**Who needs it**
- Hospital and regional laboratories that test patient samples for infections around the clock with few staff. Manual extraction costs them hours and risks cross-contamination.

**Product**
- A floor-standing automated molecular diagnostic workstation: capped sample tubes go in, real-time PCR results come out.

**Work**
- 240 samples a day, five assays a sample
- At least 60 tubes loaded at once
- Liquid transfers up to 1 ml; filled plates up to 0.5 kg moved unattended

**Must accept**
- Keyed 13 x 75 mm tubes with quarter-turn caps
- ANSI/SLAS 1 plates (127.76 x 85.48 mm): our 24-well magnetic-bead kits (18 mm pitch) and 96-well, 0.2 ml PCR plates (9 mm)
- Racks of 96 and 24 filter tips on the same pitches
- A 15-inch laptop, stored and used at the machine

**Site**
- Closed: at most 1.7 m wide, 0.85 m deep, 1.9 m high
- Opens fully under a 2.4 m ceiling
- At most 400 kg; rolls through a 0.9 m door
- 100 to 240 V, 1,000 W; room at 18 to 30 °C

**Safety and hygiene**
- IEC 61010-1
- Opening the enclosed work area stops all motion
- Its cover moves by hand with at most 50 N, and drops at most 20 mm if its support fails
- Stable at 10° tilt with everything pulled out
- Air leaving the work area is filtered; surfaces are decontaminated between runs without reaching in
- At least 12 l of liquid waste; leaks stay off the floor

**Business**
- 100 a year; a premium product
- We have sheet-metal, machining, welding, plastics, printing, finishing and electronics assembly shops, plus suppliers of castings, mouldings, extrusions, motion parts and optics.

**Design reasoning**

**What 240 samples ask of the deck**

The kit's plate has 24 wells, so a day is ten batches of 2.4 h. The heaviest loads are seating six tips at once, carrying a 0.5 kg plate, and holding 96 hot wells shut.

1. **Deck above, liquids below.** The deck is at 990 mm, with reagents, tip waste and liquid waste in drawers beneath. A separate bay on the right takes the screen and air filter. Six lanes of twelve tubes give 72 places.

2. **One gantry carries three lifts.** They hold a probe with a cap spindle, a six-channel pipettor and a plate gripper, 114 mm apart. Two independent gantries would work in parallel, but a second 198 mm carriage would cut the 540 mm travel to 342 mm. A plate must travel 434 mm from extraction to cycler, so that loses.

3. **Reach sets the stations.** The gripper's centre reaches no further left than x = -305 mm. The first column, at -401 mm, therefore holds reagent plates that never move. Magnets and heater share the second column, at -268 mm.

**Carrying the tools over open plates**

4. **A cantilevered arm on a rear beam.** A front rail would need aligning with the rear ones across the chamber, and would crowd the lamps behind the header. The slide weighs about 10 kg and acts up to about 0.5 m in front of the carriage.
   - The arm is 30 x 80 mm 6061, about 1.07 million mm⁴ at its windows. Bending sag is 100 x 500³ / (3 x 69,000 x 1.07 million) = 0.06 mm.
   - From the rails the lever is about 0.53 m, so the slide's weight puts 53 N m on two rails 137 mm apart: about 390 N a rail, or 195 N a block. The arm's own weight adds to that.

5. **Belts for the long axes, screws for the lifts.**

| Axis | Need | Drive |
|---|---|---|
| Gantry | 120 N, 500 mm/s | 90 mm a turn through 3:1: 0.57 of 1.2 N m, 1,000 rpm |
| Cross slide | 60 N, 400 mm/s | 60 mm a turn: 0.57 of 1.2 N m, 400 rpm |
| Lifts | 100 N | 4 mm lead at 40% efficiency: 0.16 of 0.3 N m |
| Gripper | 25 N a pad | 9 mm pitch radius, two racks: 0.45 of 1 N m |

   The lifts and the gripper have power-off brakes; without its own, the gripper could let go of a plate when the power fails. At 150 mm/s the lifts' screws turn at 2,250 rpm, where a stepper has little torque left, so tips are seated slowly. The gantry motor's torque also falls with speed, so its force at 500 mm/s is to be tested.

6. **Tips find their own seats.** Nest play can put a rack of nominal size 0.4 mm off in each direction, or 0.57 mm diagonally, and one 0.5 mm under size 0.92 mm. The nozzle's narrow nose enters a wide tip that is 1.1 mm off, which leaves 0.18 mm for errors of rack and gantry, still to be tested. Each of the six 6 mm plungers displaces 1,018 µl in 36 mm. An ejector would add another moving plate and drive. Instead, forks in the waste chute strip three tips at a time as the lift rises.

7. **The plate is held by friction.** A 0.5 kg plate weighs 4.9 N. Two rubber pads at 25 N need a friction coefficient of only 0.10 at rest.

**Uncapping without dripping on neighbours**

8. The cap spindle stands one and a half tube pitches behind the probe and half a lane to its left, so the probe descends among four tubes, clear of their caps. An L-shaped notch in the acetal rack holds each tube's key against turning and lifting. The removed cap waits in a park and does not travel over clean tips.

**Beads, heat and 96 sealed wells**

9. Twenty-four ring magnets rise to 0.2 mm below the wells. Bead capture in under a minute is an estimate still to be tested.

10. At 95 °C the wells push the lid up with about 96 x 18.1 mm² x 0.106 MPa = 184 N. Four springs of 19.2 N/mm, compressed 4 mm, press with 307 N. Sprung lifters push back with 126 N, then free the plate from its cones when the press opens. The 6061 well block sits on four Peltier elements. Its 0.1 K/W cooler hangs below the deck, where it has room for fins.

**A front that opens above the operator**

11. **The hood rises straight up by 465 mm.** Hinged at its top, the 694 mm hood would swing out into the aisle at head height. A gas spring acts through two ropes, giving 70 to 84 N against an estimated 76 N hood, with 30 N of friction. The hand force is then at most 84 - 76 + 30 = 38 N.

12. **A sprung bolt stands under saw teeth at 15 mm pitch** and catches the hood if spring or ropes fail. Two relays in series cut the motors and UV lamp. Each is held by its own hood contact and its own contact of a stop button on the front: a solenoid lock can keep the hood shut during a run, so raising it is no sure way to cut the motors.

**Keeping air and liquid where they belong**

13. An H14 filter fan holds the chamber below room pressure. Pile strips close the gaps at the hood's top and sides, and a UV lamp treats the surfaces that its light reaches. Deck gutters drain into the tip chute. The waste canister slides under a fixed, sealed lid with a normally closed valve, so no hose is tied to its drawer.

**Power and leads**

14. Motion and heating have separate 24 V supplies. The heating loads add up to 12 + 2.5 + 1.7 + 0.5 + 0.2 + 0.6 = 17.5 A. The 20 A blade fuse carries only about 80% of that rating for long, or 16 A, so the lasting current is to be worked out, and the controller must hold it below that. Two of the four identical axis boards ride on the head plate, so one power-and-data cable serves the heads instead of a lead for every motor. Energy chains carry that cable, the cross slide's leads and the probe hose; a third serves the reagent drawer.

**Making 100 a year**

- Frame: S235 box tube, 40 mm square but for the 80 x 40 mm side runners, sawn, welded and powder coated.
- Skins, drawer boxes and liners: DC01 sheet, laser cut and folded where the shape needs it, without dedicated tools.
- Hood and screen panel: ABS V0, thermoformed as one shape and routed apart. The surround is formed too. Both need 3° draft and rounded creases. Injection tools 1.5 m wide would not pay back.
- Deck and beam: routed 6061 plate. Plate carriers, arm and tool bodies: milled 6061. Paired dowel holes that locate one piece on another are reamed in one set-up, to 0.015 mm position.
- Nozzles, plungers and cap key: turned 303 stainless.
- Racks, reservoir and waste trough: milled acetal.
- Head covers and nest guides: printed PA12.
- Bought: rails, motors, belts, slides, syringe pumps, optics, cooler, supplies, filter and casters.

**Assembly and service**

1. Weld and coat the frame; fit rivet nuts and casters.
2. Fit the drip tray, canister lid and electronics tray.
3. Build the gantry aside and slide it in from the right; fit its drive and belts.
4. Fit the right liner and filter, then the prebuilt deck from the front, the tip duct, the pump wall and the remaining liners.
5. Fit drawer slides, side panels, posts, header, counterbalance and hood carriers.
6. Fit surround, hood, screen panel, drawers, roof and rear covers.
7. Load labware, teach positions and calibrate.

Rear covers unscrew for the electrics. The nozzle seal plate unscrews to change O-rings.

**Check against the brief**

- 240 samples a day: to be tested, once a timetable shows a batch fitting into 2.4 h. The deck carries labware for one batch, so staff reload ten times. It holds 24 wide tips, one a sample; a protocol needing fresh ones midway stops for a reload.
- Five assays: five optical channels; to be tested with the chemistry.
- 60 tubes: met, 72.
- Tubes, plates and tips: met by their seats. Tubes have 13.5 mm bores; nests are 0.8 mm over nominal, where the standard allows plates 0.5 mm. The nozzles stand 18 mm apart, and the probe takes the 9 mm tips singly.
- 1 ml: to be tested. The 1,018 µl displaced leaves only 2% for the stretch of the air above the liquid. The probe's 1 ml syringe leaves nothing in one stroke: it needs a larger syringe or a second stroke.
- 0.5 kg plates: held at rest by calculation. To be tested at speed and on loss of power, when only the brake behind the gripper's motor keeps the pads closed.
- Laptop: met up to 360 x 245 mm, with the buyer's model still to be asked for, and on its own battery; its drawer comes out 550 mm and the tray turns 90°.
- Size: met, 1,500 x 808 x 1,662 mm of 1,700 x 850 x 1,900 mm, with the stop button 18 mm out in front and the casters turned to the rear. Open height: met, 2,127 of 2,400 mm.
- 0.9 m door: met, 808 mm moved end-on.
- 400 kg: met on an estimate of 340 kg; to be weighed.
- Mains: to be tested. 1,000 W at 100 V is at least 10 A, the inlet's whole rating. Both supplies therefore correct their power factor, and neither has a switch for the 115 or 230 V range that would have to be set on site. 17.5 A of heating, 2.7 A ahead of the relays and the 7.5 A fuse for all behind them make 27.7 x 24 = 665 W, or 7.8 A at 100 V with an assumed 90% efficiency and power factor of 0.95.
- 18 to 30 °C: to be tested. At 200 W the sink stands 20 K above the air around it; how warm that air gets in a 30 °C room is to be worked out.
- Motion stops on opening: met by the circuit; stopping distance to be tested.
- 50 N: to be tested. The calculated 38 N leaves 12 N for the drag of seals, rails and catch.
- 20 mm drop: missed. With the catch engaged the hood drops 15 mm, but while the lowering key is held it can fall further, because that draws the catch back. Each carrier needs a pawl that only its rope's pull holds off, key held or not; tooth pitch and reaction are to be worked out for 20 mm in all.
- 10° tilt: to be tested. The estimated limit is 13° with empty containers, and less with full ones in the open drawers. That case must be calculated before release; below 10°, the drawers need an interlock or the front casters a place further forward.
- Filtered air: provided; leakage to be tested.
- Decontamination: not shown. The one UV lamp is at the front, so faces that look to the rear lie in shadow. A second lamp and the dose are to be worked out, then UV shadows tested.
- 12 l of waste: met, 15 l.
- Leaks off the floor: to be tested. Even with the reagent drawer shut, its front corners stand ahead of the drip tray, so all its corners are closed with sealant. Plugs close the four holes in its floor, which only the tip drawer's identical box needs. On 0.91 x 0.56 m a bottle's 2 l stand 4 mm deep, and the hose hole begins 12 mm above the floor. The waste drawer is sealed too and has room for a full canister.
- IEC 61010-1: to be tested. The front has a stop button that drops both relays. The hood's lower edge is anodised aluminium trim, hard on a hand beneath it, so an 8 mm foam strip runs along its underside.
- Cost: not costed.

One purchasing risk remains: the long gantry rails are drawn with 3.4 mm holes for M3 screws, only 0.4 mm of play, so the supplier must confirm hole positions before the order.

**A hood that can still fall**

The model that follows does not yet have the carriers' pawls. They hold up its release.

design.py (build123d, millimetres) builds the pieces and their assembly, and ends with product, the parts list, where each made piece names the folder of its shop programs. Its other words: bodies: what moves as one, the first standing still; joins: how the copies of a body hold; joints: a tree, each at 0 in the pose drawn; couples: gears, screws, belts and cables; springs: their two ends; cables: drawn only; order: each copy with the way it comes from, and how far; show: about six seconds of the product at work; yearly: how many are made in a year; spec: the ratings, loads, sizes and flows of such a product; drives: what moves each axis; tools: tool points with their payload; tolerances: datums, sizes and fits that matter, by piece. Part 1 of 8:

FILE: design.py
"""PRIME MDx molecular diagnostic workstation: cabinet, deck, gantry with three heads, and electrics."""

import functools
import math
from collections import Counter, defaultdict, namedtuple

from build123d import *


UP, DOWN, LEFT, RIGHT, FRONT, BACK = (Vector(v) for v in ((0, 0, 1), (0, 0, -1), (-1, 0, 0), (1, 0, 0), (0, -1, 0), (0, 1, 0)))
ALONG = {"x": RIGHT, "y": BACK, "z": UP}
CUT, SIDES = Mode.SUBTRACT, (-1, 1)

# Materials and finishes
ALU, STEEL, SHEET, STAINLESS, TURNING_STAINLESS = "aluminium 6061-T6", "mild steel S235", "steel DC01", "stainless steel 304", "stainless steel 303"
ABS, ACETAL, BRASS, NYLON = "ABS V0", "acetal (POM)", "brass C360", "PA12"
WHITE, BLUE, GREY, PALE = "#f2f2ef paint", "#30479e paint", "#414950 paint", "#c9cacc paint"
ANODISED, SLATE, STEEL_BLUE, RED, BLACK, BRIGHT = "aluminium", "#454c58 anodised", "#6b778c anodised", "#7d1626 anodised", "black plastic", "stainless steel"

# Screws: head across and high by kind and thread; pitch and clearance hole by thread.
# Set screws, and all screws of gantry, heads, magnet lift, cycler lid and hood that have no lock nut, go in with medium thread-locker.
HEADS = {"ISO4762": {2: (3.8, 2), 2.5: (4.5, 2.5), 3: (5.5, 3), 4: (7, 4), 5: (8.5, 5), 6: (10, 6), 8: (13, 8)},
         "ISO7380": {3: (5.7, 1.65), 4: (7.6, 2.2), 5: (9.5, 2.75), 6: (10.5, 3.3)}, "TAPPING": {3.5: (6.6, 2.9), 4.2: (8, 3.5)}}
PITCH = {2: 0.4, 2.5: 0.45, 3: 0.5, 4: 0.7, 5: 0.8, 6: 1, 8: 1.25}
CLEARANCE = {2: 2.4, 2.5: 2.9, 3: 3.4, 3.5: 3.9, 4: 4.5, 4.2: 4.5, 5: 5.5, 6: 6.6, 8: 9}
SCREW_KINDS = {"cap": ("ISO4762", "Cap screw"), "button": ("ISO7380", "Button screw"), "flat": ("ISO10642", "Flat screw"),
               "set": ("ISO4026", "Set screw"), "tapping": ("TAPPING", "Tapping screw")}
COUNTERSINK, TAPPING_PILOT = 2.24, 0.8
# By thread: a blind rivet nut across and long, as set, with its plain mouth; an ISO 10511 nut across flats, its hexagon's height and its whole height
RIVET_NUTS, RIVET_MOUTH = {3: (5, 7), 4: (6, 8), 5: (7, 9), 6: (9, 11), 8: (11, 14)}, 3
LOCK_NUTS = {4: (7, 3.2, 5), 5: (8, 4.7, 6.2), 6: (10, 5.2, 7)}
RUN = 0.06  # play of a shaft in the bore of a bought unit
DOWEL, SHAFT_KEY = (4, 12), (2, 14, 1.2)  # ISO 2338 m6 in H7 holes; DIN 6885 A: side, length, depth in the shaft
DOWEL_POSITION = 0.015  # zone of each hole, where two dowels enter both pieces

# Miniature profile rails MGN7C, MGN9H, MGN12C and MGN15H; depth is that of a block's blind threads, pitch that of a rail's holes
Guide = namedtuple("Guide", "rail_w rail_h block_w height block_l along across gap seat thread depth pitch")
MGN7, MGN9 = Guide(7, 4.8, 17, 8, 22.5, 8, 12, 1.5, 2.5, 2, 2.5, 15), Guide(9, 6.5, 20, 10, 40, 16, 15, 2, 3, 3, 3, 20)
MGN12, MGN15 = Guide(12, 8, 27, 13, 34.7, 15, 20, 3, 3.5, 3, 3.5, 25), Guide(15, 10, 32, 16, 58.8, 25, 25, 4, 5.5, 3, 4, 40)
# Stepper faces NEMA 11, 17 and 23: side, hole square, pilot, shaft
Face28, Face42, Face57 = (namedtuple("MotorFace", "side holes pilot shaft")(*f) for f in ((28, 23, 22, 5), (42, 31, 22, 5), (57, 47.14, 38.1, 8)))
# Welded frame
TUBE, TUBE_WALL, TUBE_R, RUNNER_W = 40, 2, 4, 80
FRAME_X, FRAME_FRONT, FRAME_BACK = 730, 72, 768
FRAME_BOTTOM, FRAME_DECK, FRAME_TOP = 110, 978, 1652
MULLION_X, PARTITION_X, ROOF_TIE_X = 312, 288, 670
POST_X, MID_Y = FRAME_X - TUBE / 2, (FRAME_FRONT + FRAME_BACK) / 2
RAIL_YS = (FRAME_FRONT + TUBE / 2, FRAME_BACK - TUBE / 2)
INNER_FRONT, INNER_BACK = FRAME_FRONT + TUBE, FRAME_BACK - TUBE
FOOT_Z, DECK_RAIL_Z, HEAD_Z = FRAME_BOTTOM + TUBE / 2, FRAME_DECK - TUBE / 2, FRAME_TOP - TUBE / 2
LEG_L, POST_L, TIE_L = FRAME_DECK - FRAME_BOTTOM - 2 * TUBE, FRAME_TOP - FRAME_DECK - TUBE, INNER_BACK - INNER_FRONT
SLIDE_ZS = (415, 745)
# Levelling casters
CASTER_X, CASTER_YS, CASTER_H, CASTER_PLATE, CASTER_HOLES, CASTER_D, PAD = 620, (85, 690), 100, 90, 70, 90, (110, 120)
# Sheet skins
SKIN, POST_SHEET, SKIN_R, SKIN_FLANGE = 1.5, 3, 40, 35
SKIN_X, POST_FACE = FRAME_X + SKIN, FRAME_FRONT - POST_SHEET
RECESS_Z, RECESS_X, SPLIT_Z, HANDLE_Z, HANDLE_BAR = 800, 686, 928, 867, (12, 45)
OPENING_XS, POST_BOTTOM, RETURN_Y = (-648, 256), 982, 104
HATCH_YS, HATCH_ZS, HATCH_T, HATCH_OPEN_YS, HATCH_OPEN_ZS = (150, 740), (945, 1295), 15, (230, 690), (982, 1265)
WELL_Y, WELL_X, HATCH_COVER_T, HATCH_COVER_R = 505, -690, 12, 3
# Blue surround
WIDTH, CORNER_R, CREASE_R, SHELL_SHEET, SHELL, SURROUND_WALL, SHELL_DRAFT = 1500, 65, 16, 5, 4.4, 4, 3
SURROUND_BOTTOM, SHOULDER_Z, SURROUND_DEPTH, SILL_SLOPE, SHOULDER_TAPER, SURROUND_BEVEL = 90, 937, 90, 0.7, 0.3, (22, 14)
FUNNEL_X, FUNNEL_ZS, FUNNEL_R, FUNNEL_DEPTH, FUNNEL_RUN_OUT = 716, (145, 876), 62, 24, 0.25
BOSS_D, INSERT_D, INSERT_L = 20, 6, 8
# Drawers
FRONTS_X, FRONTS_ZS, FRONTS_R, FRONT_YS, GAP = 665, (190, 832), 30, (22, 37), 3
FRONTS_SPLIT_X, FRONTS_SPLIT_Z, LAPTOP_SPLIT_Z = 312.5, 510.5, 712.5
SLIDE_T, SLIDE_H, SLIDE_L, SLIDE_Y, BOX_DEPTH, BOX_DROP, BOX_T = 13.3, 45, 600, 45, 565, 210, 2  # powder coat leaves 13.1 of side space; the slides take 12.7 to 13.5
DRAWER_TRAVEL, LAPTOP_TRAVEL = 575, 550
TRAY, TRAY_Y, TRAY_Z, LAPTOP, LAPTOP_RECESS = (286, 400, 12), 290, 770, (245, 360, 20), 3
# Hood and screen panel, as shut
FASCIA_ZS, FASCIA_DEPTH, FASCIA_BEVEL, SEAM_X, HOOD_LIFT = (968, 1662), 42, (26, 15), 317.5, 465
BAND_X, BAND_ZS, BAND_R, DISH_DEPTH, DISH_RAMP, GLAZING = 602, (1199, 1429), 20, 7, (24, 62), 3
WINDOW_XS, WINDOW_ZS, SCREEN_XS, SCREEN_ZS = (-565, 225), (1245, 1374), (355, 564), (1246, 1381)
GRIP_X, GRIP_H, GRIP_Y, GRIP_WALL, TRIM_H, TRIM_T = 610, 41, 24, 4, 20, 15
HOOD_RAIL_XS, HOOD_RAIL_ZS, HOOD_BLOCK_ZS, CARRIER_T = (-654, 262), (1007, 1598), (1025, 1115), 6
CARRIER_BACK = POST_FACE - MGN12.height
CARRIER_XS, HOOD_BOSSES = ((-700, -620), (230, 315)), ((-631, 1060), (-688, 1600), (240, 1060), (300, 1600))
PANEL_BOSSES = [(x, z) for x in (372, 670) for z in (1060, 1585)]
TAB_XS, TAB_H, LOCK_X, LOCK_Y, LOCK_ZS = (285, 358), 30, 335, 62, (1520, 1622)
BAFFLE_XS, BAFFLE_ZS, BAFFLE_T, BAFFLE_W = (-704, 284), (1002, 1647), 4, 30
# Counterbalance
HEADER_Z, ROPE_XS, ROPE_YS, ROPE_D, SHEAVE_R, SHEAVE_Z, ANCHOR_Z = 1440, (-626, 238), (60, 65), 2.4, 16, 1628, 1012
SPRING_X, SPRING_Y, SPRING_Z, SPRING_TUBE, SPRING_OPEN = -550, 59, 1545, 280, 560
# Fall arrest: a sprung bolt on the header stands under saw teeth in the right carrier's edge, so that the hood drops one pitch at most, unless the lowering key is held
RATCHET_PITCH, RATCHET_DEPTH, RATCHET_LAND, CATCH_Z, CATCH_STROKE = 15, 5, 3, 1560, 7
# Deck and liners
DECK_XS, DECK_YS, DECK_Z = (-686, 266), (92, 748), 990
LEFT_LINER_X, RIGHT_LINER_X = -648.5, 266.5
WALL_Y, LEDGE_Z, WALL_T = 620, 1278, 2
PUMP_XS, PUMP_ZS, PUMP_W, PUMP_DEPTH, SYRINGE_STROKE = (-330, -269, -208, -147), (1085, 1232), 45, 98, 30
# Microplate footprint of ANSI/SLAS 1, and the grid of a 96-well plate
PLATE, WELL_PITCH = (127.76, 85.48), 9
# A nest takes the standard's largest plate (0.5 over) with its sharpest corners (R1.6); its lead-in is wide and steep in degrees
NEST_PLAY, NEST_DEPTH, NEST_R, NEST_LEAD = 0.8, 4, 2.1, (1.2, 30)
STATION_XS, NEST_YS, NEST_PITCH = (-401, -268, -135, -2, 166), (180, 280), 100
CARRIER_W, CARRIER_H, NEST_WINDOW, POST_SPREAD, POST_D, POST_HS, POST_SOCKET, POST_SEAT = 132, 22, (112, 74), 114, 12, (59, 80), 12.2, 3
LANE_X, LANE_PITCH, LANES, LANE_YS, LANE_FLOOR = -527, 19, 6, (125, 500), 12
LANE_RIB, RACK_SLOT = (5.6, 9.4, 2.5, 5), (6, 10, 2.3, 5.3)  # T-sections: neck and head across, neck and head high
RACK_W, RACK_H, TUBE_PITCH, TUBES, SAMPLE_TUBE, TUBE_SEAT, BARCODE_SLOT = 18, 70, 28, 12, (13, 75), 48, (8, 43)
TUBE_KEY, TUBE_TURN, KEY_NOTCH, KEY_LEG = (3, 4), 30, (5, 10), (6, 6)  # the key on a tube, and the L-shaped notch that it turns into: wide and high
CHUTE_W, CHUTE_YS, CHUTE_TOP, GATE_YS, GATE_Z = 146, (370, 575), 1182, (455, 530), 1115
# Tips: the taper that seats them (mouth, end, length), and how deep a wide tip's filter lies
SMALL_TAPER, LARGE_TAPER, TIP_BARREL, TIP_FILTER = (5.4, 4.6, 5.5), (9.2, 8.6, 6), 42, 4
TIP_LEAD = (0.8, 1.5)  # the nose of nozzles and tip cone, wide and long: it finds a tip 1.1 off its place, and a rack lies 0.6 off at most
MAGNET_LIFT, MAGNET_ZS, MAGNET_BLOCK, MAGNET_HEAD, MAGNET_RAIL_X = 30, (998, 1026), (84, 56), (108, 72, 11.8), 20
HEATER_Y, HEATER_ZS, HEATER_CUP, CUP_LEAD, CARTRIDGE_Z = 400, (1030, 1076), (14, 6), 1, 1042
# Cycler, about the middle of its block but for the housing
CYCLER_Y, CYCLER_BASE, CYCLER_BASE_TOP, SINK_TOP, PELTIER_T, WELL_BLOCK_TOP = 340, (118, (-60, 245)), 1030, 1038, 4, 1055
LID_TRAVEL, PLATEN_TRAVEL, BRIDGE_T, BRIDGE_Z, LID_RAIL_Z, LID_SCREW_Z, LID_MOTOR_Y, PLATEN_ZS = 120, 6, 3, 1095, 1005, 1048, 213, (1072, 1082)
WELL, WELL_GAP = (5.5, 2.4, 10.5), 0.5  # the 17 degree cone of a 0.2 ml PCR tube (mouth, floor, depth); the tube seats on the cone, clear of the floor
TUBE_DROP, PLATE_LIFT = 6, 1.5  # how far a PCR plate's tubes hang below its skirt, and how far the lifters raise it out of the block
PRESS_ZS, PLATEN_SCREW, PLATEN_LEAD, PLATEN_NUT, PLATEN_NUT_PCD, PLATEN_MOTOR_L = (1086, 1090), 6, 1, (9, 7, 20, 3), 15, 34
HOUSING_W, HOUSING_YS, HOUSING_TOP, HOUSING_MOUTH, HOUSING_SIDE = 162, (60, 252), 1190, 1134, 6
# Small lead-screw drives, Tr5 x 2
SMALL_SCREW, SMALL_LEAD, SMALL_NUT, SMALL_NUT_PCD, SMALL_MOTOR_L = 5, 2, (8, 8, 16, 3), 12, 56
X_RANGE, Y_RANGE, LIFT_TRAVEL = (-10, 530), (-265, 135), 150
BEAM_XS, BEAM_Y, BEAM_ZS, X_RAIL_ZS, X_RAIL_XS, X_BLOCK_XS = (-730, 520), 708, (1457, 1645), (1485, 1622), (-532, 198), (-490, -365)
CARRIAGE_XS, CARRIAGE_T, X_BELT_Z, X_PULLEY_XS, REDUCTION_SPAN, MOTOR_SEAT = (-530, -332), 12, 1560, (-600, 370), 88, 12
BELT_PITCH, BELT_W, BELT_T, BELT_TOOTH, BELT_LINE, PULLEY_L, FLAT = 3, 9, 1.3, (2, 1.2), 7, 19.5, 0.5  # a belt is drawn as its backing, without its teeth
X_TEETH, MOTOR_TEETH, LARGE_TEETH, Y_TEETH = 30, 20, 60, 20
X_TAKE_UP, MOTOR_TAKE_UP, Y_TAKE_UP, NUT_POCKET = 10, 5, 6, 7  # both idlers and the gantry motor stand in slots, which tension their belts
ARM_X, ARM_W, ARM_ZS, ARM_FRONT, Y_RAIL_YS, Y_BELT_Z, Y_PULLEY_YS, Y_MOTOR_X = -415, 30, (1565, 1645), 116, (132, 660), 1580, (132, 650), -366
CHAIN_Y, CHAIN_H, CHAIN_W, CHAIN_LINK, CHAIN_R, CHAIN_XS = 665, 22, 22, 28, 98, (-602, -238)
SMALL_CHAIN_H, SMALL_CHAIN_R, SHELF_X, SHELF_W, SHELF_FRONT, SHELF_ZS = 15, 38, -517, 30, 170, (1534, 1550)
# The three lifts, about their tool lines
HEAD_XS, TOOL_Y, TOOL_HOLE_X, TOOL_HOLE_Z, TOOL_LOOP_Z, HOME_HOLE_Z = (-574, -460, -346), 400, 57, 1402, 1498, 1517
HEAD_PLATE_YS, HEAD_PLATE_ZS, HEAD_PLATE_W, SADDLE_HS, Y_BLOCK_YS = (70, 80), (1380, 1593), 288, (44, 12), (30, 92)
LIFT_RAIL_ZS, LIFT_BLOCK_ZS, SLIDER_W, SLIDER_T, SLIDER_ZS, TOOL_SCREW_ZS = (1312, 1560), (1541, 1481), 30, 16, (1298, 1556), (1308, 1326)
LIFT_SCREW_Y, LIFT_SCREW, LIFT_LEAD, LIFT_NUT, LIFT_NUT_PCD, NUT_BLOCK_ZS, LIFT_MOTOR_Z, LIFT_MOTOR_L = 24, 8, 4, (10.2, 12, 22, 3.5), 16, (1530, 1552), 1569, 80
# Sample head. The cap key ends KEY_RISE above the probe, so that it clears the tip rack with a cap on it. It stands one and a half tube
# pitches behind the probe and half a lane to its left: the probe goes down amid four tubes, 2 clear of their caps' lugs however these are turned.
PROBE_Y, PROBE_TIP, KEY_RISE, SAMPLE_BODY_ZS, SPINDLE_MOTOR_Z, SENSOR_SIZE, SENSOR_Z = -29, 1232, 20, (1295, 1355), 1333, (42, 36, 66), 1328
SPINDLE_X, SPINDLE_Y = -LANE_PITCH / 2, PROBE_Y + 1.5 * TUBE_PITCH
# Six-channel pipettor. The plungers move only air: 36 of stroke draw 1 ml, the rest blows out, and they stop 4 short of the tips' filters.
PLUNGER_D, PLUNGER_STROKE, PLUNGER_BAR_ZS, NOZZLE_BAR_ZS, NOZZLE_D, PLUNGER_MOTOR_Z, YOKE_ZS = 6, 40, (1286, 1298), (1231, 1237), 10, 1372, (1342, 1358)
STEM_W, STEM_ZS, DUCT_W, DUCT_TOP = 42, (1302, 1404), 24, 1540
# Gripper. Its driver's current is set for 25 N on each pad.
GRIPPER_Z, PINION_X, PINION_TEETH, MODULE, BACKLASH, JAW_OPEN, JAW_RANGE, FINGER_T, FINGER_XS, FINGER_TIP = 1273, 20, 18, 1, 0.1, 50, (-5, 10), 3, (28, 74), 1205
GRIPPER_COVER, GRIPPER_TOP, BRACKET_TOP = 80, 1354, 1381
# Electrics and drawer contents
TRAY_XS, TRAY_ZS, TRAY_T, BOARD_ROW_Z, TRAY_BOARD_XS, HEAD_BOARD_X, HEAD_BOARD_Z = (-728, 330), (440, 720), 2, 640, (-330, -170, -10), 68, 1468
BOARD, BOARD_T, BOARD_R, BOARD_HOLES, BOARD_HOLE_D, SPACER_H = (110, 80), 1.6, 3, (100, 70), 3.2, 6
AXIS_PLUGS = {"bus in": (47, 0), "bus out": (-47, 0), "branch 1": (-47, -19), "branch 2": (-47, 19), **{f"{kind} {k + 1}": (x, y) for kind, y in (("motor", 33), ("sensor", -33)) for k, x in enumerate((-28, 0, 28))}}
SAFETY_PLUGS = {"supply": (47, 0), "motors": (-47, 0), "hood": (-28, 33), "lamp": (0, 33), "service": (28, 33), "fan": (-14, -33), "light": (14, -33), "reader": (36, -33)}
MOTION_SUPPLY, HEATING_SUPPLY, THERMAL_CONTROLLER, SUPPLY_X, CONTROLLER_X = (215, 115, 30), (232, 81, 31), (150, 100, 30), -680, 170
LAMP_XS, LIGHT_Z, UV_Z, BEND = (-560, 180), 1452, 1485, 3.4
BOTTLE, CANISTER, TIP_BIN = (110, 110, 230), (190, 290, 330), (260, 300, 270)
HOSE_CHAIN_X, HOSE_CHAIN_YS, HOSE_ENTRY_Y, LAPTOP_LEAD_X = -652, (200, 290), 520, 580

# ---------------------------------------------------------------- features, used inside a BuildPart


def about(middle, size):
    return middle - size / 2, middle + size / 2


def grown(limits, by):
    return limits[0] - by, limits[1] + by


def grid(us, vs):
    return [(u, v) for u in us for v in vs]


def square(side):
    return grid(about(0, side), about(0, side))


def row(middle, pitch, count):
    return [middle + pitch * (k - (count - 1) / 2) for k in range(count)]


def rounded(vector, digits=3):
    return tuple(round(v, digits) + 0 for v in vector)


def frame_at(origin, z_dir, x_dir):
    return Plane(origin, x_dir=x_dir, z_dir=z_dir).location


def outline(axis, level, points):
    """A sketch across the axis. Points are (y, z), (x, z) or (x, y); a third number rounds that corner."""
    plane = {"x": Plane.YZ.offset(level), "y": Plane.XZ.offset(-level), "z": Plane.XY.offset(level)}[axis]
    if sum(a[0] * b[1] - b[0] * a[1] for a, b in zip(points, points[1:] + points[:1])) < 0:
        points = points[::-1]
    with BuildSketch(plane) as sketch:
        Polygon(*[p[:2] for p in points], align=None)
        for u, v, *radius in points:
            if radius and radius[0]:
                fillet(sketch.vertices().sort_by_distance((u, v, 0))[0], radius[0])
    return sketch.sketch


def oblong(us, vs, r=0):
    return [(us[0], vs[0], r), (us[1], vs[0], r), (us[1], vs[1], r), (us[0], vs[1], r)]


def prism(axis, span, points, mode=Mode.ADD):
    extrude(outline(axis, min(span), points), amount=abs(span[1] - span[0]), dir=ALONG[axis], mode=mode)


def block(xs, ys, zs, r=0, axis="z", mode=Mode.ADD):
    """A block between limits, its edges along the axis rounded by r."""
    span, us, vs = {"x": (xs, ys, zs), "y": (ys, xs, zs), "z": (zs, xs, ys)}[axis]
    prism(axis, span, oblong(us, vs, r), mode)


def rods(spots, way, d, length, mode=Mode.ADD):
    with Locations(*[Plane(spot, z_dir=way) for spot in spots]):
        Cylinder(d / 2, length, align=(Align.CENTER, Align.CENTER, Align.MIN), mode=mode)


def rod(spot, way, d, length, mode=Mode.ADD):
    rods([spot], way, d, length, mode)


def disc(d, zs, mode=Mode.ADD):
    rod((0, 0, min(zs)), UP, d, abs(zs[1] - zs[0]), mode)


def turned(profile, mode=Mode.ADD):
    """A (radius, z) profile turned about z."""
    revolve(outline("y", 0, profile), Axis.Z, mode=mode)


def slots(axis, span, spots, length, width, upright=False):
    """Vent slots with round ends, cut along the axis."""
    plane = {"x": Plane.YZ.offset(span[0]), "y": Plane.XZ.offset(-span[0]), "z": Plane.XY.offset(span[0])}[axis]
    with BuildSketch(plane) as vents:
        with Locations(*spots):
            SlotOverall(length, width, rotation=90 * upright)
    extrude(vents.sketch, amount=span[1] - span[0], dir=ALONG[axis], mode=CUT)


def folded(axis, span, face, t):
    """Sheet folded along the axis. The metal lies t to the left of the face (to the right if negative).
    The inner radius of a bend is one thickness, or the corner's third number."""
    ways = [(Vector(b[:2]) - Vector(a[:2])).normalized() for a, b in zip(face, face[1:])]
    near, far = [], []
    for corner, before, after in zip(face, ways[:1] + ways, ways + ways[-1:]):
        turn = before.cross(after).Z
        shift = UP.cross(before + after) * (t / (1 + before.dot(after)))
        inner = corner[2] if len(corner) > 2 else abs(t)
        radii = (0, 0) if abs(turn) < 1e-9 else (inner + abs(t), inner) if turn * t > 0 else (inner, inner + abs(t))
        near.append((corner[0], corner[1], radii[0]))
        far.append((corner[0] + shift.X, corner[1] + shift.Y, radii[1]))
    prism(axis, span, near + far[::-1])


# ---------------------------------------------------------------- the lists of pieces, screws and joins

PIECES, PLACES, BODY_OF, JOINS, SCREWS = {}, defaultdict(list), {}, [], []
THREADS = defaultdict(list)  # the tapped holes of each piece, in its own coordinates
SEATS = defaultdict(list)  # the plain holes of each copy, with the nut, stud, stand-off or pin that is set in them
TOLERANCES = {}  # the datums and close holes of each piece, in its own coordinates
Seat = namedtuple("Seat", "copy mouth way d depth")
Screws = namedtuple("Screws", "kind d length way spots through into sunk copies way_out after")
HERE = [Location()]


def listed(name, entry, at, body):
    PIECES[name] = entry
    bodies = [body] * len(at) if isinstance(body, str) else body
    for place, moves_with in zip(at, bodies):
        PLACES[name].append(place)
        BODY_OF[f"{name}-{len(PLACES[name])}"] = moves_with
    return functools.cache


def made(name, material, finish, at=HERE, body="frame"):
    return listed(name, {"folder": name.lower().replace(" ", "_"), "material": material, "finish": finish}, at, body)


def bought(name, sold_as, material, finish, grams, at=HERE, body="frame", **more):
    return listed(name, {"bought": sold_as, "material": material, "finish": finish, "grams": grams, **more}, at, body)


def standard(name, size, at, body="frame"):
    return listed(name, {"bought": size}, at, body)


def every(*names):
    """All copies of these pieces; a name with a number stands for that copy."""
    return [copy for name in names for copy in ([name] if name in BODY_OF else [f"{name}-{k + 1}" for k in range(len(PLACES[name]))])]


def place_of(copy):
    name, _, number = copy.rpartition("-")
    return PLACES[name][int(number) - 1]


def join(how, *pairs):
    """Each pair joins one copy to several, or copies to as many copies one by one."""
    for a, b in pairs:
        firsts, seconds = every(a), every(b)
        JOINS.extend([x, y, how] for x, y in zip(firsts * (len(seconds) if len(firsts) == 1 else 1), seconds * (len(firsts) if len(seconds) == 1 else 1)))


def screws(size, way, spots, through, into, at=Location(), sunk=False, way_out=(), after=()):
    """Screws such as "cap 4x10", their heads seated on the spots, pointing along way. Sunk heads get a counterbore.
    way_out: the moves from the mouth of the hole to the open, where the place is tight. after: what else must be in place first."""
    kind, sizes = size.split()
    d, length = (float(n) for n in sizes.split("x"))
    norm, title = SCREW_KINDS[kind]
    thread = sizes if kind == "tapping" else f"M{sizes}"
    way = (at * Pos(way)).position - at.position
    spots = [(at * Pos(spot)).position for spot in spots]
    name, into = f"{title} {thread}", every(into)[0]
    listed(name, {"bought": f"{norm} {thread}"}, [Plane(spot, z_dir=-way).location for spot in spots], BODY_OF[into])
    SCREWS.append(Screws(kind, d, length, way, spots, every(*through), into, sunk, every(name)[-len(spots):], way_out, every(*after)))


def thread_of(size):
    return int(size.split()[1].split("x")[0])


def thread_entry(male, d, start, end):
    return {"male": male, "d": d, "pitch": PITCH[d], "from": (0, 0, start), "to": (0, 0, end)}


def seated(how, copy, holder, way, d, depth):
    """The copy goes into a plain hole of the holder, up (1) or down (-1) its own z axis."""
    at, holder = place_of(copy), every(holder)[0]
    SEATS[holder].append(Seat(copy, at.position, Plane(at).z_dir * way, d, depth))
    join(how, (copy, holder))


def dowel_pair(copy, spots, way):
    """Two holes along way, reamed in one set-up and placed from the joint face and the first of them."""
    back, (first, second) = place_of(copy).inverse(), spots
    points = [first + (second - first).normalized() * 0.75 * DOWEL[0], *(spot + way * DOWEL[0] for spot in spots)]
    face, *holes = (rounded((back * Pos(point)).position) for point in points)
    TOLERANCES[copy.rpartition("-")[0]] = {"datums": [face, holes[0]], "features": [{"at": at, "size": "H7", "position": DOWEL_POSITION} for at in holes]}


def dowelled(way, spots, holder, other=None, at=Location(), proud=5):
    """Dowel pins at spots on the holder's face, standing proud along way: into the other piece, or as a datum edge."""
    (d, length), holder = DOWEL, every(holder)[0]
    spots = [(at * Pos(spot)).position for spot in spots]
    if other:
        dowel_pair(holder, spots, -way)
        dowel_pair(every(other)[0], spots, way)
    for spot in spots:
        standard("Dowel pin", f"ISO2338 {d}x{length}", [Plane(spot - way * (length - proud), z_dir=way).location], BODY_OF[holder])
        pin = every("Dowel pin")[-1]
        SEATS[holder].append(Seat(pin, spot, -way, d, length - proud + 2))
        join("press", (pin, holder))
        if other:
            SEATS[every(other)[0]].append(Seat(None, spot, way, d, proud + 2))


def riveted(size, grip, way, spots, through, holder, at=Location(), **more):
    """Screws that clamp a thickness grip onto a thin wall, each by a blind rivet nut in that wall."""
    d = thread_of(size)
    name, (body, length) = f"Rivet nut M{d}", RIVET_NUTS[d]
    for spot in spots:
        bought(name, f"blind rivet nut M{d}, flush head", "steel", "zinc steel", round(0.006 * (body ** 2 - d ** 2) * length, 1),
               [at * Plane(Vector(spot) + way * grip, z_dir=-way).location], BODY_OF[every(holder)[0]], threads=[thread_entry(False, d, -RIVET_MOUTH, -length)])
        seated("crimp", every(name)[-1], holder, -1, body, length)
        screws(size, way, [spot], through, every(name)[-1], at, **more)


def lock_nut(d, at, body):
    standard(f"Lock nut M{d}", f"ISO10511 M{d}", [at], body)
    return every(f"Lock nut M{d}")[-1]


def bolted(size, grip, way, spots, through, at):
    """Screws that clamp a thickness grip against lock nuts."""
    for spot in spots:
        nut = lock_nut(thread_of(size), at * frame_at(Vector(spot) + way * grip, way, RIGHT), BODY_OF[every(through[-1])[0]])
        screws(size, way, [spot], through, nut, at)


def screwed_in(name, holders, d, length):
    """Bought pieces with a stud of their own, which points down their z axis."""
    PIECES[name]["threads"] = [thread_entry(True, d, 0, -length)]
    for at, holder in zip(PLACES[name], holders):
        SCREWS.append(Screws("stud", d, length, -Plane(at).z_dir, [at.position], [], holder, False, [], (), ()))


def screw_holes(part, name, depth=None):
    """The clearance holes, counterbores, countersinks, tapped holes and nut seats of every screw that meets this piece.
    depth: that of a bought piece's threads, where its catalogue gives one."""
    solid, cutters, done = part.part, [], set()
    for holder in every(name):
        back = place_of(holder).inverse()
        for s in SEATS[holder]:
            mouth = (back * Pos(s.mouth)).position
            way = (back * Pos(s.mouth + s.way)).position - mouth
            if (key := (*rounded(mouth, 2), *rounded(way, 2), s.d)) not in done:
                done.add(key)
                cutters.append(bore(mouth, way, s.d, 0, s.depth))
    for s in SCREWS:
        for copy in (c for c in [*s.through, s.into] if c.rpartition("-")[0] == name):
            back = place_of(copy).inverse()
            for spot in s.spots:
                seat = (back * Pos(spot)).position
                way = (back * Pos(spot + s.way)).position - seat
                if (key := (*(round(v, 2) for v in (*seat, *way)), s.d)) not in done:
                    done.add(key)
                    cutters += tapped_hole(solid, name, s, seat, way, depth) if copy == s.into else clearance_hole(s, seat, way, copy == s.through[0])
    add(cutters, mode=CUT)


def bore(seat, way, d, start, end):
    return Solid.make_cylinder(d / 2, end - start, Plane(seat + way * start, z_dir=way))


def clearance_hole(s, seat, way, under_head):
    cutters = [bore(seat, way, CLEARANCE[s.d], 0, s.length)]
    if under_head and s.kind == "flat":
        rim, core = COUNTERSINK * s.d / 2, CLEARANCE[s.d] / 2
        cutters.append(Solid.make_cone(rim, core, rim - core, Plane(seat, z_dir=way)))
    if under_head and s.sunk:
        head = HEADS[SCREW_KINDS[s.kind][0]][s.d][0]
        cutters.append(bore(seat, way, math.ceil(2 * head + 1) / 2, -(12 if s.sunk is True else s.sunk), 0))
    return cutters


def tapped_hole(solid, name, s, seat, way, depth):
    """The thread runs two pitches past the tip and the drill two more; where little would be left, the hole goes through."""
    walls = sorted({round((point - seat).dot(way), 3) for point, _ in solid.find_intersection_points(Axis(seat, way))})
    mouth, far = next((a, b) for a, b in zip(walls[::2], walls[1::2]) if b > 0.01)
    if s.kind == "tapping":
        return [bore(seat, way, round(TAPPING_PILOT * s.d, 1), mouth, min(s.length + 1, far))]
    pitch, is_bought = PITCH[s.d], "bought" in PIECES[name]
    end = mouth + depth if depth else s.length + (1 if is_bought else 2 * pitch)
    blind = far > end + (0.5 if is_bought else 2 * pitch + 0.3 * s.d + 1)
    end = end if blind else far
    THREADS[name].append({"male": False, "d": s.d, "pitch": pitch, "from": rounded(seat + way * mouth), "to": rounded(seat + way * end)})
    run_out = [bore(seat, way, s.d - pitch, end, end + 2 * pitch)] if blind and not is_bought else []
    return [bore(seat, way, s.d, mouth - 0.2 * s.d, end + 0.2 * s.d * (not blind)), *run_out]


@functools.cache
def make_screw(kind, d, length):
    norm, tip = SCREW_KINDS[kind][0], 0.1 * d
    with BuildPart() as part:
        if kind == "tapping":
            shank, top = [(0, -length), (tip, -length), (d / 2, 0.8 * d - length)], HEADS[norm][d][1]
        else:
            shank = [(0, -length), (d / 2 - tip, -length), (d / 2, tip - length)]
            top = HEADS[norm][d][1] if norm in HEADS else 0
        if kind == "set":
            head = [(d / 2, 0)]
        elif kind == "flat":
            head = [(d / 2, (1 - COUNTERSINK) * d / 2), (COUNTERSINK * d / 2, 0)]
        else:
            r = HEADS[norm][d][0] / 2
            crown = [(r, top - tip), (r - tip, top)] if kind == "cap" else [(r, 0.25 * top), (0.5 * r, top)]
            head = [(d / 2, 0), (r, 0), *crown]
        turned([*shank, *head, (0, top)])
        with BuildSketch(Plane.XY.offset(top)):
            RegularPolygon((0.42 if kind == "cap" else 0.28) * d, 6)
        extrude(amount=-0.4 * d, mode=CUT)
    return part.part


@functools.cache
def make_rivet_nut(d):  # its thin head and the bulge behind the wall are left off
    body, length = RIVET_NUTS[d]
    with BuildPart() as part:
        turned([(d / 2 + 0.2, 0), (body / 2, 0), (body / 2, -length), (d / 2, -length), (d / 2, -RIVET_MOUTH), (d / 2 + 0.2, -RIVET_MOUTH)])
    return part.part


@functools.cache
def make_dowel_pin():
    with BuildPart() as part:
        disc(DOWEL[0], (0, DOWEL[1]))
        chamfer(part.edges().filter_by(GeomType.CIRCLE), 0.4)
    return part.part


@functools.cache
def make_lock_nut(d):
    flats, hexagon, height = LOCK_NUTS[d]
    with BuildPart() as part:
        with BuildSketch():
            RegularPolygon(flats / 2, 6, major_radius=False)
        extrude(amount=hexagon)
        disc(0.94 * flats, (hexagon, height))
        disc(d, (0, height), CUT)
    return part.part


# ---------------------------------------------------------------- shapes that several bought units share


def insert(d, length):
    """A heat-set insert below z = 0."""
    with BuildPart() as part:
        disc(d + 1, (-length, 0))
        disc(d, (-length, 0), CUT)
    return part.part


def axial_fan(name, side, zs):
    with BuildPart() as part:
        block(about(0, side), about(0, side), zs, 5)
        disc(side - 4, zs, CUT)
        disc(0.4 * side, zs)
        for turn in (0, 60, 120):
            with Locations(Pos(0, 0, sum(zs) / 2) * Rot(0, 0, turn)):
                Box(side - 2, 3, 20)
        screw_holes(part, name)
    return part.part


def guide_rail(name, guide, length):
    """A rail along x, its base on z = 0."""
    with BuildPart() as part:
        block((0, length), about(0, guide.rail_w), (0, guide.rail_h))
        screw_holes(part, name)
    return part.part


def guide_block(name, guide):
    with BuildPart() as part:
        block(about(0, guide.block_l), about(0, guide.block_w), (guide.gap, guide.height))
        block(about(0, guide.block_l), about(0, guide.rail_w + RUN), (0, guide.rail_h + RUN / 2), mode=CUT)
        screw_holes(part, name, guide.depth)
    return part.part


def rail_screws(guide, length, stations, rail, into):
    screws(f"cap {guide.thread}x{length}", DOWN, [(x, 0, guide.seat) for x in stations], [rail], into, place_of(every(rail)[0]), sunk=True)


def block_screws(guide, size, grip, through, runner, **more):
    spots = [(x, y, guide.height + grip) for x, y in grid(about(0, guide.along), about(0, guide.across))]
    screws(size, DOWN, spots, through, runner, place_of(every(runner)[0]), **more)


def nut_screws(size, pcd, flange, nut, into):
    screws(size, DOWN, [(0, y, flange) for y in about(0, pcd)], [nut], into, place_of(nut))


def stepper_case(name, face, length, shaft):
    """A stepper behind its face at z = 0, with the pilot in front and a keyed socket on the +x side."""
    half, corner = face.side / 2, 0.09 * face.side
    with BuildPart() as part:
        block(about(0, face.side), about(0, face.side), (-length, 0))
        chamfer(part.edges().filter_by(Axis.Z), corner)
        disc(face.pilot, (0, 1.6))
        block((half, half + 4), about(0, 12), (2 - length, 9 - length))
        disc(face.side / 2 + RUN, (-20 - RUN, -8 + RUN), CUT)
        disc(shaft + RUN, (-8, 2), CUT)
        screw_holes(part, name)
    return part.part


def stepper_rotor(face, shaft, length, flat=0):
    with BuildPart() as part:
        disc(face.side / 2, (-20, -8))
        disc(shaft, (-8, length))
        if flat:
            block((shaft / 2 - FLAT, shaft), about(0, shaft), (length - flat, length), mode=CUT)
    return part.part


def motor_screws(face, size, grip, through, motor, sunk=False):
    screws(size, DOWN, [(x, y, grip) for x, y in square(face.holes)], [through], motor, place_of(every(motor)[0]), sunk)


def lead_nut(name, screw, barrel, length, flange, thick):
    """The flange stands on z = 0, the barrel hangs below."""
    with BuildPart() as part:
        disc(flange, (0, thick))
        disc(barrel, (-length, 0))
        disc(screw + RUN, (-length, thick), CUT)
        screw_holes(part, name)
    return part.part


def plain_block(name, xs, ys, zs, r=0, axis="z"):
    with BuildPart() as part:
        block(xs, ys, zs, r, axis)
        screw_holes(part, name)
    return part.part


def chain_run(name, length, height):
    """The links of an energy chain that never leave its floor: along x from the fixed end, which is open for its screws."""
    links = round(length / CHAIN_LINK)
    with BuildPart() as part:
        block((0, length), about(0, CHAIN_W - 1), (0, height - 1))
        for x in row(length / 2, length / links, links):
            block(about(x, length / links - 2), about(0, CHAIN_W + 2), (0, height), height / 4, "y")
            rod((x, -CHAIN_W / 2 - 1, height / 2), BACK, height / 3, 1.5, CUT)
        block((0, length), about(0, CHAIN_W - 5), (3, height - 3), mode=CUT)
        block((0, CHAIN_LINK), about(0, CHAIN_W - 5), (3, height), mode=CUT)
        screw_holes(part, name)
    return part.part


def chain_bend(radius, height):
    """The links in the bend, which rolls along at half the speed of the moving end. It stands on z = 0 and bulges toward +x."""
    links, centre = round(math.pi * radius / CHAIN_LINK), Axis((0, 0, radius + height / 2), FRONT)
    with BuildPart() as part:
        revolve(outline("x", 0, oblong(about(0, CHAIN_W - 1), (1, height - 1))), centre, 180)
        for k in range(links):
            revolve(outline("x", 0, oblong(about(0, CHAIN_W + 2), (0, height))).rotate(centre, k * 180 / links), centre, 165 / links)
        revolve(outline("x", 0, oblong(about(0, CHAIN_W - 5), (3, height - 3))), centre, 180, mode=CUT)
    return part.part


def sleeve(outer, inner, length):
    with BuildPart() as part:
        disc(outer, (0, length))
        disc(inner, (0, length), CUT)
    return part.part


# ---------------------------------------------------------------- frame


def tube(name, axis, length, width=TUBE, mitre=0):
    """A box tube about its middle; mitre cuts back the upper (1) or lower (-1) corners of a rail along x."""
    with BuildPart() as part:
        for inset, mode in ((0, Mode.ADD), (TUBE_WALL, CUT)):
            prism(axis, about(0, length), oblong(about(0, width - 2 * inset), about(0, TUBE - 2 * inset), TUBE_R - inset), mode)
        for side in SIDES if mitre else ():
            end, edge = side * length / 2, mitre * TUBE / 2
            prism("y", about(0, TUBE), [(end, -edge), (end, edge), (end - side * TUBE, edge)], CUT)
        screw_holes(part, name)
    return part.part


@made("Foot rail", STEEL, GREY, [Pos(0, y, FOOT_Z) for y in RAIL_YS])
def make_foot_rail():
    return tube("Foot rail", "x", 2 * FRAME_X, mitre=-1)


@made("Deck rail", STEEL, GREY, [Pos(0, y, DECK_RAIL_Z) for y in RAIL_YS])
def make_deck_rail():
    return tube("Deck rail", "x", 2 * FRAME_X - 2)


@made("Head rail", STEEL, GREY, [Pos(0, y, HEAD_Z) for y in RAIL_YS])
def make_head_rail():
    return tube("Head rail", "x", 2 * FRAME_X, mitre=1)


@made("Front leg", STEEL, GREY, [Pos(x, RAIL_YS[0], (FOOT_Z + DECK_RAIL_Z) / 2) for x in (-POST_X, MULLION_X, POST_X)])
def make_front_leg():
    return tube("Front leg", "z", LEG_L)


@made("Rear leg", STEEL, GREY, [Pos(x, RAIL_YS[1], (FOOT_Z + DECK_RAIL_Z) / 2) for x in (-POST_X, MULLION_X, POST_X)])
def make_rear_leg():
    return tube("Rear leg", "z", LEG_L)


@made("Front post", STEEL, GREY, [Pos(x, RAIL_YS[0], (DECK_RAIL_Z + HEAD_Z) / 2) for x in (-POST_X, PARTITION_X, POST_X)])
def make_front_post():
    return tube("Front post", "z", POST_L)


@made("Rear post", STEEL, GREY, [Pos(x, RAIL_YS[1], (DECK_RAIL_Z + HEAD_Z) / 2) for x in (-POST_X, PARTITION_X, POST_X)])
def make_rear_post():
    return tube("Rear post", "z", POST_L)


TIES = [(x, FOOT_Z) for x in (-CASTER_X, CASTER_X)] + [(x, DECK_RAIL_Z) for x in (-POST_X, MULLION_X, POST_X)] + [(x, HEAD_Z) for x in (-ROOF_TIE_X, ROOF_TIE_X)]


@made("Tie", STEEL, GREY, [Pos(x, MID_Y, z) for x, z in TIES])
def make_tie():
    return tube("Tie", "y", TIE_L)


@made("Middle runner", STEEL, GREY, [Pos(MULLION_X, MID_Y, z) for z in SLIDE_ZS])
def make_middle_runner():
    return tube("Middle runner", "y", TIE_L)


@made("Side runner", STEEL, GREY, [Pos(side * (FRAME_X - RUNNER_W / 2), MID_Y, z) for side in SIDES for z in SLIDE_ZS])
def make_side_runner():
    return tube("Side runner", "y", TIE_L, RUNNER_W)


CASTERS = [Pos(side * CASTER_X, y, 0) for side in SIDES for y in CASTER_YS]


@made("Caster pad", STEEL, GREY, [at * Pos(0, 0, CASTER_H) for at in CASTERS])
def make_caster_pad():
    return plain_block("Caster pad", about(0, PAD[0]), about(0, PAD[1]), (0, FRAME_BOTTOM - CASTER_H), 8)


for end, (leg, post) in enumerate((("Front leg", "Front post"), ("Rear leg", "Rear post")), 1):  # MIG fillets
    join("weld", (leg, f"Foot rail-{end}"), (leg, f"Deck rail-{end}"), (post, f"Deck rail-{end}"), (post, f"Head rail-{end}"), ("Middle runner", f"{leg}-2"))
    join("weld", *((f"Tie-{k}", f"{rail}-{end}") for k, rail in enumerate(["Foot rail"] * 2 + ["Deck rail"] * 3 + ["Head rail"] * 2, 1)))
    join("weld", *((f"Side runner-{k}", f"{leg}-{1 if k < 3 else 3}") for k in (1, 2, 3, 4)))
    join("weld", *((f"Caster pad-{end + 2 * k}", other) for k in (0, 1) for other in (f"Foot rail-{end}", f"Tie-{k + 1}")))

CASTER = "levelling caster GD-80F, 500 kg"

@bought("Caster body", CASTER, "aluminium", "#e6e2d6 paint", 620, CASTERS)
def make_caster_body():
    r = CASTER_D / 2
    with BuildPart() as part:
        turned([(0, CASTER_H - 4), (r - 8, CASTER_H - 4), (r - 3, 84), (r - 3, 46), (r, 44), (r, 22), (r - 3, 18), (r - 10, 18), (r - 10, 82), (0, 82)])
        block(about(0, 68), (-r, 0), (45, 82), mode=CUT)
        prism("x", about(0, 44), [(38, 20), (84, 20, 12), (84, 52), (38, 88)])
        rod((-16, 68, 35), RIGHT, 64, 32, CUT)
        block(about(0, CASTER_PLATE), about(0, CASTER_PLATE), (CASTER_H - 4, CASTER_H), 8)
        screw_holes(part, "Caster body")
    return part.part


@bought("Caster foot", CASTER, "rubber", "black rubber", 330, CASTERS)
def make_caster_foot():
    with BuildPart() as part:
        turned([(0, 0), (29, 0), (35, 18), (35, 40), (26, 52), (8, 52), (8, 82), (0, 82)])
    return part.part


@bought("Caster adjuster", CASTER, "PA6", "#c4202c plastic", 40, CASTERS)
def make_caster_adjuster():
    with BuildPart() as part:
        disc(68, (60, 76))
        rods([spot.position + UP * 60 for spot in PolarLocations(36, 12).locations], UP, 11, 16, CUT)
        disc(16, (60, 76), CUT)
    return part.part


@bought("Caster wheel", CASTER, "PA6", BLACK, 140, CASTERS)
def make_caster_wheel():
    with BuildPart() as part:
        rod((-16, 68, 35), RIGHT, 63, 32)
    return part.part


for k, at in enumerate(CASTERS, 1):
    for x, y in square(CASTER_HOLES):
        screws("cap 8x12", UP, [(x, y, CASTER_H - 4)], [f"Caster body-{k}"], f"Caster pad-{k}", at, way_out=[Vector(x, 0, 0), DOWN * CASTER_H])


@made("Drip tray", SHEET, PALE)
def make_drip_tray():  # holds 15 l; its corners and screws are closed with sealant
    floor, half, ys, rim = FRAME_BOTTOM + TUBE, 675, (INNER_FRONT + 12, INNER_BACK - 12), FRAME_BOTTOM + TUBE + 22
    with BuildPart() as part:
        folded("x", about(0, 2 * half - 8), [(ys[0], rim), (ys[0], floor), (ys[1], floor), (ys[1], rim)], SKIN)
        folded("y", grown(ys, -4), [(-half, rim), (-half, floor), (half, floor), (half, rim)], SKIN)
        screw_holes(part, "Drip tray")
    return part.part


for k, side in enumerate(SIDES, 1):
    riveted("button 4x10", SKIN, DOWN, [(side * CASTER_X, y, FRAME_BOTTOM + TUBE + SKIN) for y in about(MID_Y, 360)], ["Drip tray"], f"Tie-{k}")

# ---------------------------------------------------------------- grey skins

BOTH_SIDES = [Pos(0, MID_Y, 0) * Rot(0, 0, 180), Pos(0, MID_Y, 0)]
FLANGE_X, HALF_DEPTH = FRAME_X - SKIN_FLANGE, (FRAME_BACK - FRAME_FRONT) / 2


@made("Lower side panel", SHEET, GREY, BOTH_SIDES)
def make_lower_side_panel():
    bottom, flat, flange = FRAME_BOTTOM - SKIN, HALF_DEPTH - 3, HALF_DEPTH + SKIN
    with BuildPart() as part:
        folded("y", about(0, 2 * flat), [(FRAME_X - 52, bottom), (SKIN_X, bottom, SKIN_R - SKIN), (SKIN_X, RECESS_Z - 5)], SKIN)
        folded("y", about(0, TIE_L - 2), [(SKIN_X, RECESS_Z - 20), (SKIN_X, RECESS_Z), (RECESS_X, RECESS_Z), (RECESS_X, DECK_RAIL_Z - TUBE / 2 - 1)], SKIN)
        folded("z", (170, RECESS_Z - 15), [(FLANGE_X, -flange), (SKIN_X, -flange), (SKIN_X, flange), (FLANGE_X, flange)], SKIN)
        screw_holes(part, "Lower side panel")
    return part.part


@made("Handle bar", ALU, ANODISED, [at * Pos(FRAME_X, 0, HANDLE_Z) for at in BOTH_SIDES])
def make_handle_bar():
    return plain_block("Handle bar", (0, HANDLE_BAR[0]), about(0, TIE_L + 42), about(0, HANDLE_BAR[1]))


def upper_side_panel(name, side):
    top = FRAME_TOP + SKIN
    with BuildPart() as part:
        folded("y", (FRAME_FRONT + 4, FRAME_BACK - 3), [(side * SKIN_X, SPLIT_Z), (side * SKIN_X, top, SKIN_R - SKIN), (side * (ROOF_TIE_X + 2), top)], side * SKIN)
        folded("z", (SPLIT_Z, top - 50), [(side * SKIN_X, MID_Y), (side * SKIN_X, FRAME_BACK + SKIN), (side * FLANGE_X, FRAME_BACK + SKIN)], side * SKIN)
        if side < 0:
            block(about(-FRAME_X, 10), (WELL_Y, HATCH_OPEN_YS[1]), HATCH_OPEN_ZS, 2, "x", CUT)
            block(about(-FRAME_X, 10), (265, 470), (1015, 1235), 10, "x", CUT)  # service opening
        screw_holes(part, name)
    return part.part


@made("Left side panel", SHEET, GREY)
def make_left_side_panel():
    return upper_side_panel("Left side panel", -1)


@made("Right side panel", SHEET, GREY)
def make_right_side_panel():
    return upper_side_panel("Right side panel", 1)


@made("Roof", SHEET, GREY)
def make_roof():
    return plain_block("Roof", about(0, 2 * ROOF_TIE_X + 2), (FRAME_FRONT, FRAME_BACK), (FRAME_TOP, FRAME_TOP + SKIN), 2)


EXHAUST, EXHAUST_X, EXHAUST_Z = (120, 105, 25), 500, 850  # a fan's side, hole square and depth, and its place


def rear_cover(name, zs, vents, grille=()):
    with BuildPart() as part:
        block(about(0, 2 * FLANGE_X - 2), (FRAME_BACK, FRAME_BACK + SKIN), zs, 2, "y")
        slots("y", about(FRAME_BACK, 10), vents, 70, 6)
        if grille:
            slots("y", about(FRAME_BACK, 10), grille, EXHAUST[1], 6)
        screw_holes(part, name)
    return part.part


@made("Lower rear cover", SHEET, GREY)
def make_lower_rear_cover():
    return rear_cover("Lower rear cover", (FRAME_BOTTOM + 2, DECK_RAIL_Z - 0.5), grid(row(-250, 170, 5), row(300, 16, 5)), grid([EXHAUST_X], row(EXHAUST_Z, 11, 9)))


@made("Upper rear cover", SHEET, GREY)
def make_upper_rear_cover():
    return rear_cover("Upper rear cover", (DECK_RAIL_Z + 0.5, FRAME_TOP), grid(row(500, 90, 3), row(1200, 16, 8)))


COVER_XS = row(0, 370, 4)
for k, (side, panel) in enumerate(zip(SIDES, ("Left side panel", "Right side panel")), 1):
    x, corner = side * (FLANGE_X + 11), 2 + side
    riveted("button 4x10", SKIN, BACK, [(x, FRAME_FRONT - SKIN, z) for z in (220, 680)], [f"Lower side panel-{k}"], f"Front leg-{corner}")
    riveted("button 4x10", SKIN, FRONT, [(x, FRAME_BACK + SKIN, z) for z in (220, 680)], [f"Lower side panel-{k}"], f"Rear leg-{corner}")
    riveted("button 4x10", SKIN, FRONT, [(x, FRAME_BACK + SKIN, z) for z in (1050, 1540)], [panel], f"Rear post-{corner}")
    for end, leg in zip(SIDES, ("Front leg", "Rear leg")):
        riveted("flat 6x25", HANDLE_BAR[0], LEFT * side, [(side * (FRAME_X + HANDLE_BAR[0]), MID_Y + end * (TIE_L / 2 + 11), HANDLE_Z)], [f"Handle bar-{k}"], f"{leg}-{corner}")
for k, y in enumerate(RAIL_YS, 1):
    riveted("button 4x10", SKIN, DOWN, [(x, y, FRAME_TOP + SKIN) for x in COVER_XS], ["Roof"], f"Head rail-{k}")
for cover, rail, z in (("Lower", "Foot", FOOT_Z), ("Lower", "Deck", DECK_RAIL_Z - 9), ("Upper", "Deck", DECK_RAIL_Z + 9), ("Upper", "Head", HEAD_Z)):
    riveted("button 4x10", SKIN, FRONT, [(x, FRAME_BACK + SKIN, z) for x in COVER_XS], [f"{cover} rear cover"], f"{rail} rail-2")


@made("Hatch frame", ABS, BLUE)
def make_hatch_frame():
    xs = (-SKIN_X - HATCH_T, -SKIN_X)
    with BuildPart() as part:
        block(xs, HATCH_YS, HATCH_ZS, 28, "x")
        fillet(part.faces().sort_by(Axis.X)[0].edges(), 6)
        block(xs, HATCH_OPEN_YS, HATCH_OPEN_ZS, 7, "x", CUT)
        screw_holes(part, "Hatch frame")
    return part.part


HATCH_MAGNET, HATCH_MAGNETS = (12, 3), [(-SKIN_X, y, z) for y, z in grid((250, WELL_Y - 17), row(sum(HATCH_OPEN_ZS) / 2, 80, 3))]


@made("Hatch cover", ABS, GREY)
def make_hatch_cover():  # magnets hold it, and it hangs on two screw heads; it is pulled off by its edge at the well
    with BuildPart() as part:
        block((-SKIN_X - HATCH_COVER_T, -SKIN_X), (HATCH_OPEN_YS[0] + 4, WELL_Y), grown(HATCH_OPEN_ZS, -4), 5, "x")
        fillet(part.faces().sort_by(Axis.X)[0].edges(), HATCH_COVER_R)
        rods(HATCH_MAGNETS, LEFT, HATCH_MAGNET[0] + 0.2, HATCH_MAGNET[1], CUT)
        rods(WELL_SCREWS, LEFT, 8.5, 3, CUT)
    return part.part


@standard("Hatch magnet", "MAGNET 12x3", [frame_at(spot, LEFT, BACK) for spot in HATCH_MAGNETS])
def make_hatch_magnet():
    with BuildPart() as part:
        disc(HATCH_MAGNET[0], (0, HATCH_MAGNET[1]))
    return part.part


INLET_AT, SOCKET_AT = frame_at((WELL_X, 650, 1035), LEFT, FRONT), frame_at((WELL_X, 650, 1110), LEFT, FRONT)
INLET, SOCKET = (28, 48, 55), (19, 24, 26)  # cut-outs and depths of an IEC 60320 C14 module and an RJ45 coupler


@made("Connector well", SHEET, BLUE)
def make_connector_well():
    front, back, (low, high), t = WELL_Y, HATCH_OPEN_YS[1], HATCH_OPEN_ZS, 2
    with BuildPart() as part:
        folded("z", (low + 4, high - 4), [(-FRAME_X, front - 26), (-FRAME_X, front), (WELL_X, front), (WELL_X, back), (-FRAME_X, back), (-FRAME_X, back + 26)], -t)
        folded("y", (front + 4, back - 4), [(1 - FRAME_X, low), (WELL_X, low), (WELL_X, high), (1 - FRAME_X, high)], -t)
        for at, size in ((INLET_AT, INLET), (SOCKET_AT, SOCKET)):
            block(about(WELL_X, 10), about(at.position.Y, size[0] + 0.6), about(at.position.Z, size[1] + 0.6), mode=CUT)
        screw_holes(part, "Connector well")
    return part.part


HATCH_SCREW_ZS = (1020, 1228)
WELL_SCREWS = [(-SKIN_X, WELL_Y - 17, z) for z in HATCH_SCREW_ZS]
screws("tapping 3.5x13", LEFT, [(2 - FRAME_X, HATCH_OPEN_YS[1] + 17, z) for z in HATCH_SCREW_ZS], ["Connector well", "Left side panel"], "Hatch frame")
screws("tapping 3.5x13", LEFT, [(-FRAME_X, 190, z) for z in HATCH_SCREW_ZS], ["Left side panel"], "Hatch frame")
riveted("button 4x10", SKIN, RIGHT, WELL_SCREWS, ["Left side panel"], "Connector well")
join("glue", ("Hatch magnet", "Hatch cover"))
join("magnet", ("Hatch magnet", "Left side panel"))

# ---------------------------------------------------------------- blue surround and posts


def bevelled_sections(xs, zs, depth, bevel, wall, past):
    """Sections of a drafted shell with a bevelled front edge at y = 0, drawn in by wall."""
    draft, lean = math.tan(math.radians(SHELL_DRAFT)), math.atan2(*bevel)
    knee = bevel[1] + wall * math.tan(lean / 2)
    rows = ((depth + past, wall - (depth + past - bevel[1]) * draft), (knee, wall - (knee - bevel[1]) * draft), (wall, bevel[0] + wall * math.tan(math.pi / 4 - lean / 2)))
    return [outline("y", y, oblong((xs[0] + i, xs[1] - i), (zs[0] + i, zs[1] - i), CORNER_R - i)) for y, i in rows]


def round_creases(part, wall, floors):
    """Rounds the creases of a formed shell, but for those round the floors at the given y."""
    def is_crease(edge):
        first, second = (face.normal_at(edge @ 0.5) for face in part.faces() if edge in face.edges())
        return first.get_angle(second) > 5 and all(abs(edge.center().Y - y) > 0.01 for y in floors)

    fillet(part.edges().filter_by(is_crease), CREASE_R - wall)


FRONTS_OPENING = (about(0, 2 * (FRONTS_X + GAP)), (FRONTS_ZS[0] - GAP, FRONTS_ZS[1] + GAP))


@functools.cache
def surround_body(wall, past=0):
    """The outside of the surround, or with wall its inside, which is the forming tool."""
    top, sink = 1100, 0.23 * wall
    sill, shoulder = SHOULDER_Z - wall * math.hypot(1, SILL_SLOPE), WIDTH / 2 - wall * math.hypot(1, SHOULDER_TAPER)
    with BuildPart() as part:
        loft(bevelled_sections(about(0, WIDTH), (SURROUND_BOTTOM, top), SURROUND_DEPTH, SURROUND_BEVEL, wall, past), ruled=True)
        prism("x", about(0, 2 * WIDTH), [(-10, sill - 10 * SILL_SLOPE), (300, sill + 300 * SILL_SLOPE), (-10, 2 * top)], CUT)
        for side in SIDES:
            prism("y", (-10, 300), [(side * (shoulder + 100 * SHOULDER_TAPER), SHOULDER_Z - 100), (side * (shoulder - 200 * SHOULDER_TAPER), SHOULDER_Z + 200), (side * WIDTH, top)], CUT)
        mouth = oblong(about(0, 2 * (FUNNEL_X + sink)), (FUNNEL_ZS[0] - sink, FUNNEL_ZS[1] + sink), FUNNEL_R + sink)
        throat = oblong(*((a - sink, b + sink) for a, b in FRONTS_OPENING), FRONTS_R + GAP + sink)
        floor = [tuple(t + (t - m) * FUNNEL_RUN_OUT for m, t in zip(*corners)) for corners in zip(mouth, throat)]
        floor_y = wall + FUNNEL_DEPTH * (1 + FUNNEL_RUN_OUT)
        loft([outline("y", wall, mouth), outline("y", floor_y, floor)], ruled=True, mode=CUT)
        round_creases(part, wall, (floor_y, SURROUND_DEPTH + past))
    return part.part


THROAT_CUT = oblong(*(grown(limits, 0.5) for limits in FRONTS_OPENING), FRONTS_R + GAP)
POST_CUTS = [[(inner, POST_BOTTOM - 1, 7), (outer, POST_BOTTOM - 1), (outer, 1100), (inner, 1100)] for inner, outer in zip(grown(OPENING_XS, -4), (-WIDTH, WIDTH))]
CASTER_CUTS, CASTER_CUT_Y = [oblong(about(side * CASTER_X, PAD[0] + 6), about(SURROUND_BOTTOM, 48)) for side in SIDES], CASTER_YS[0] - PAD[1] / 2 - 3


@made("Surround", ABS, BLUE)
def make_surround():
    with BuildPart() as part:
        add(surround_body(0))
        add(surround_body(SURROUND_WALL, 1), mode=CUT)
        for cut in (THROAT_CUT, *POST_CUTS):
            prism("y", (0, 100), cut, CUT)
        for cut in CASTER_CUTS:
            prism("y", (CASTER_CUT_Y, 100), cut, CUT)
    return part.part
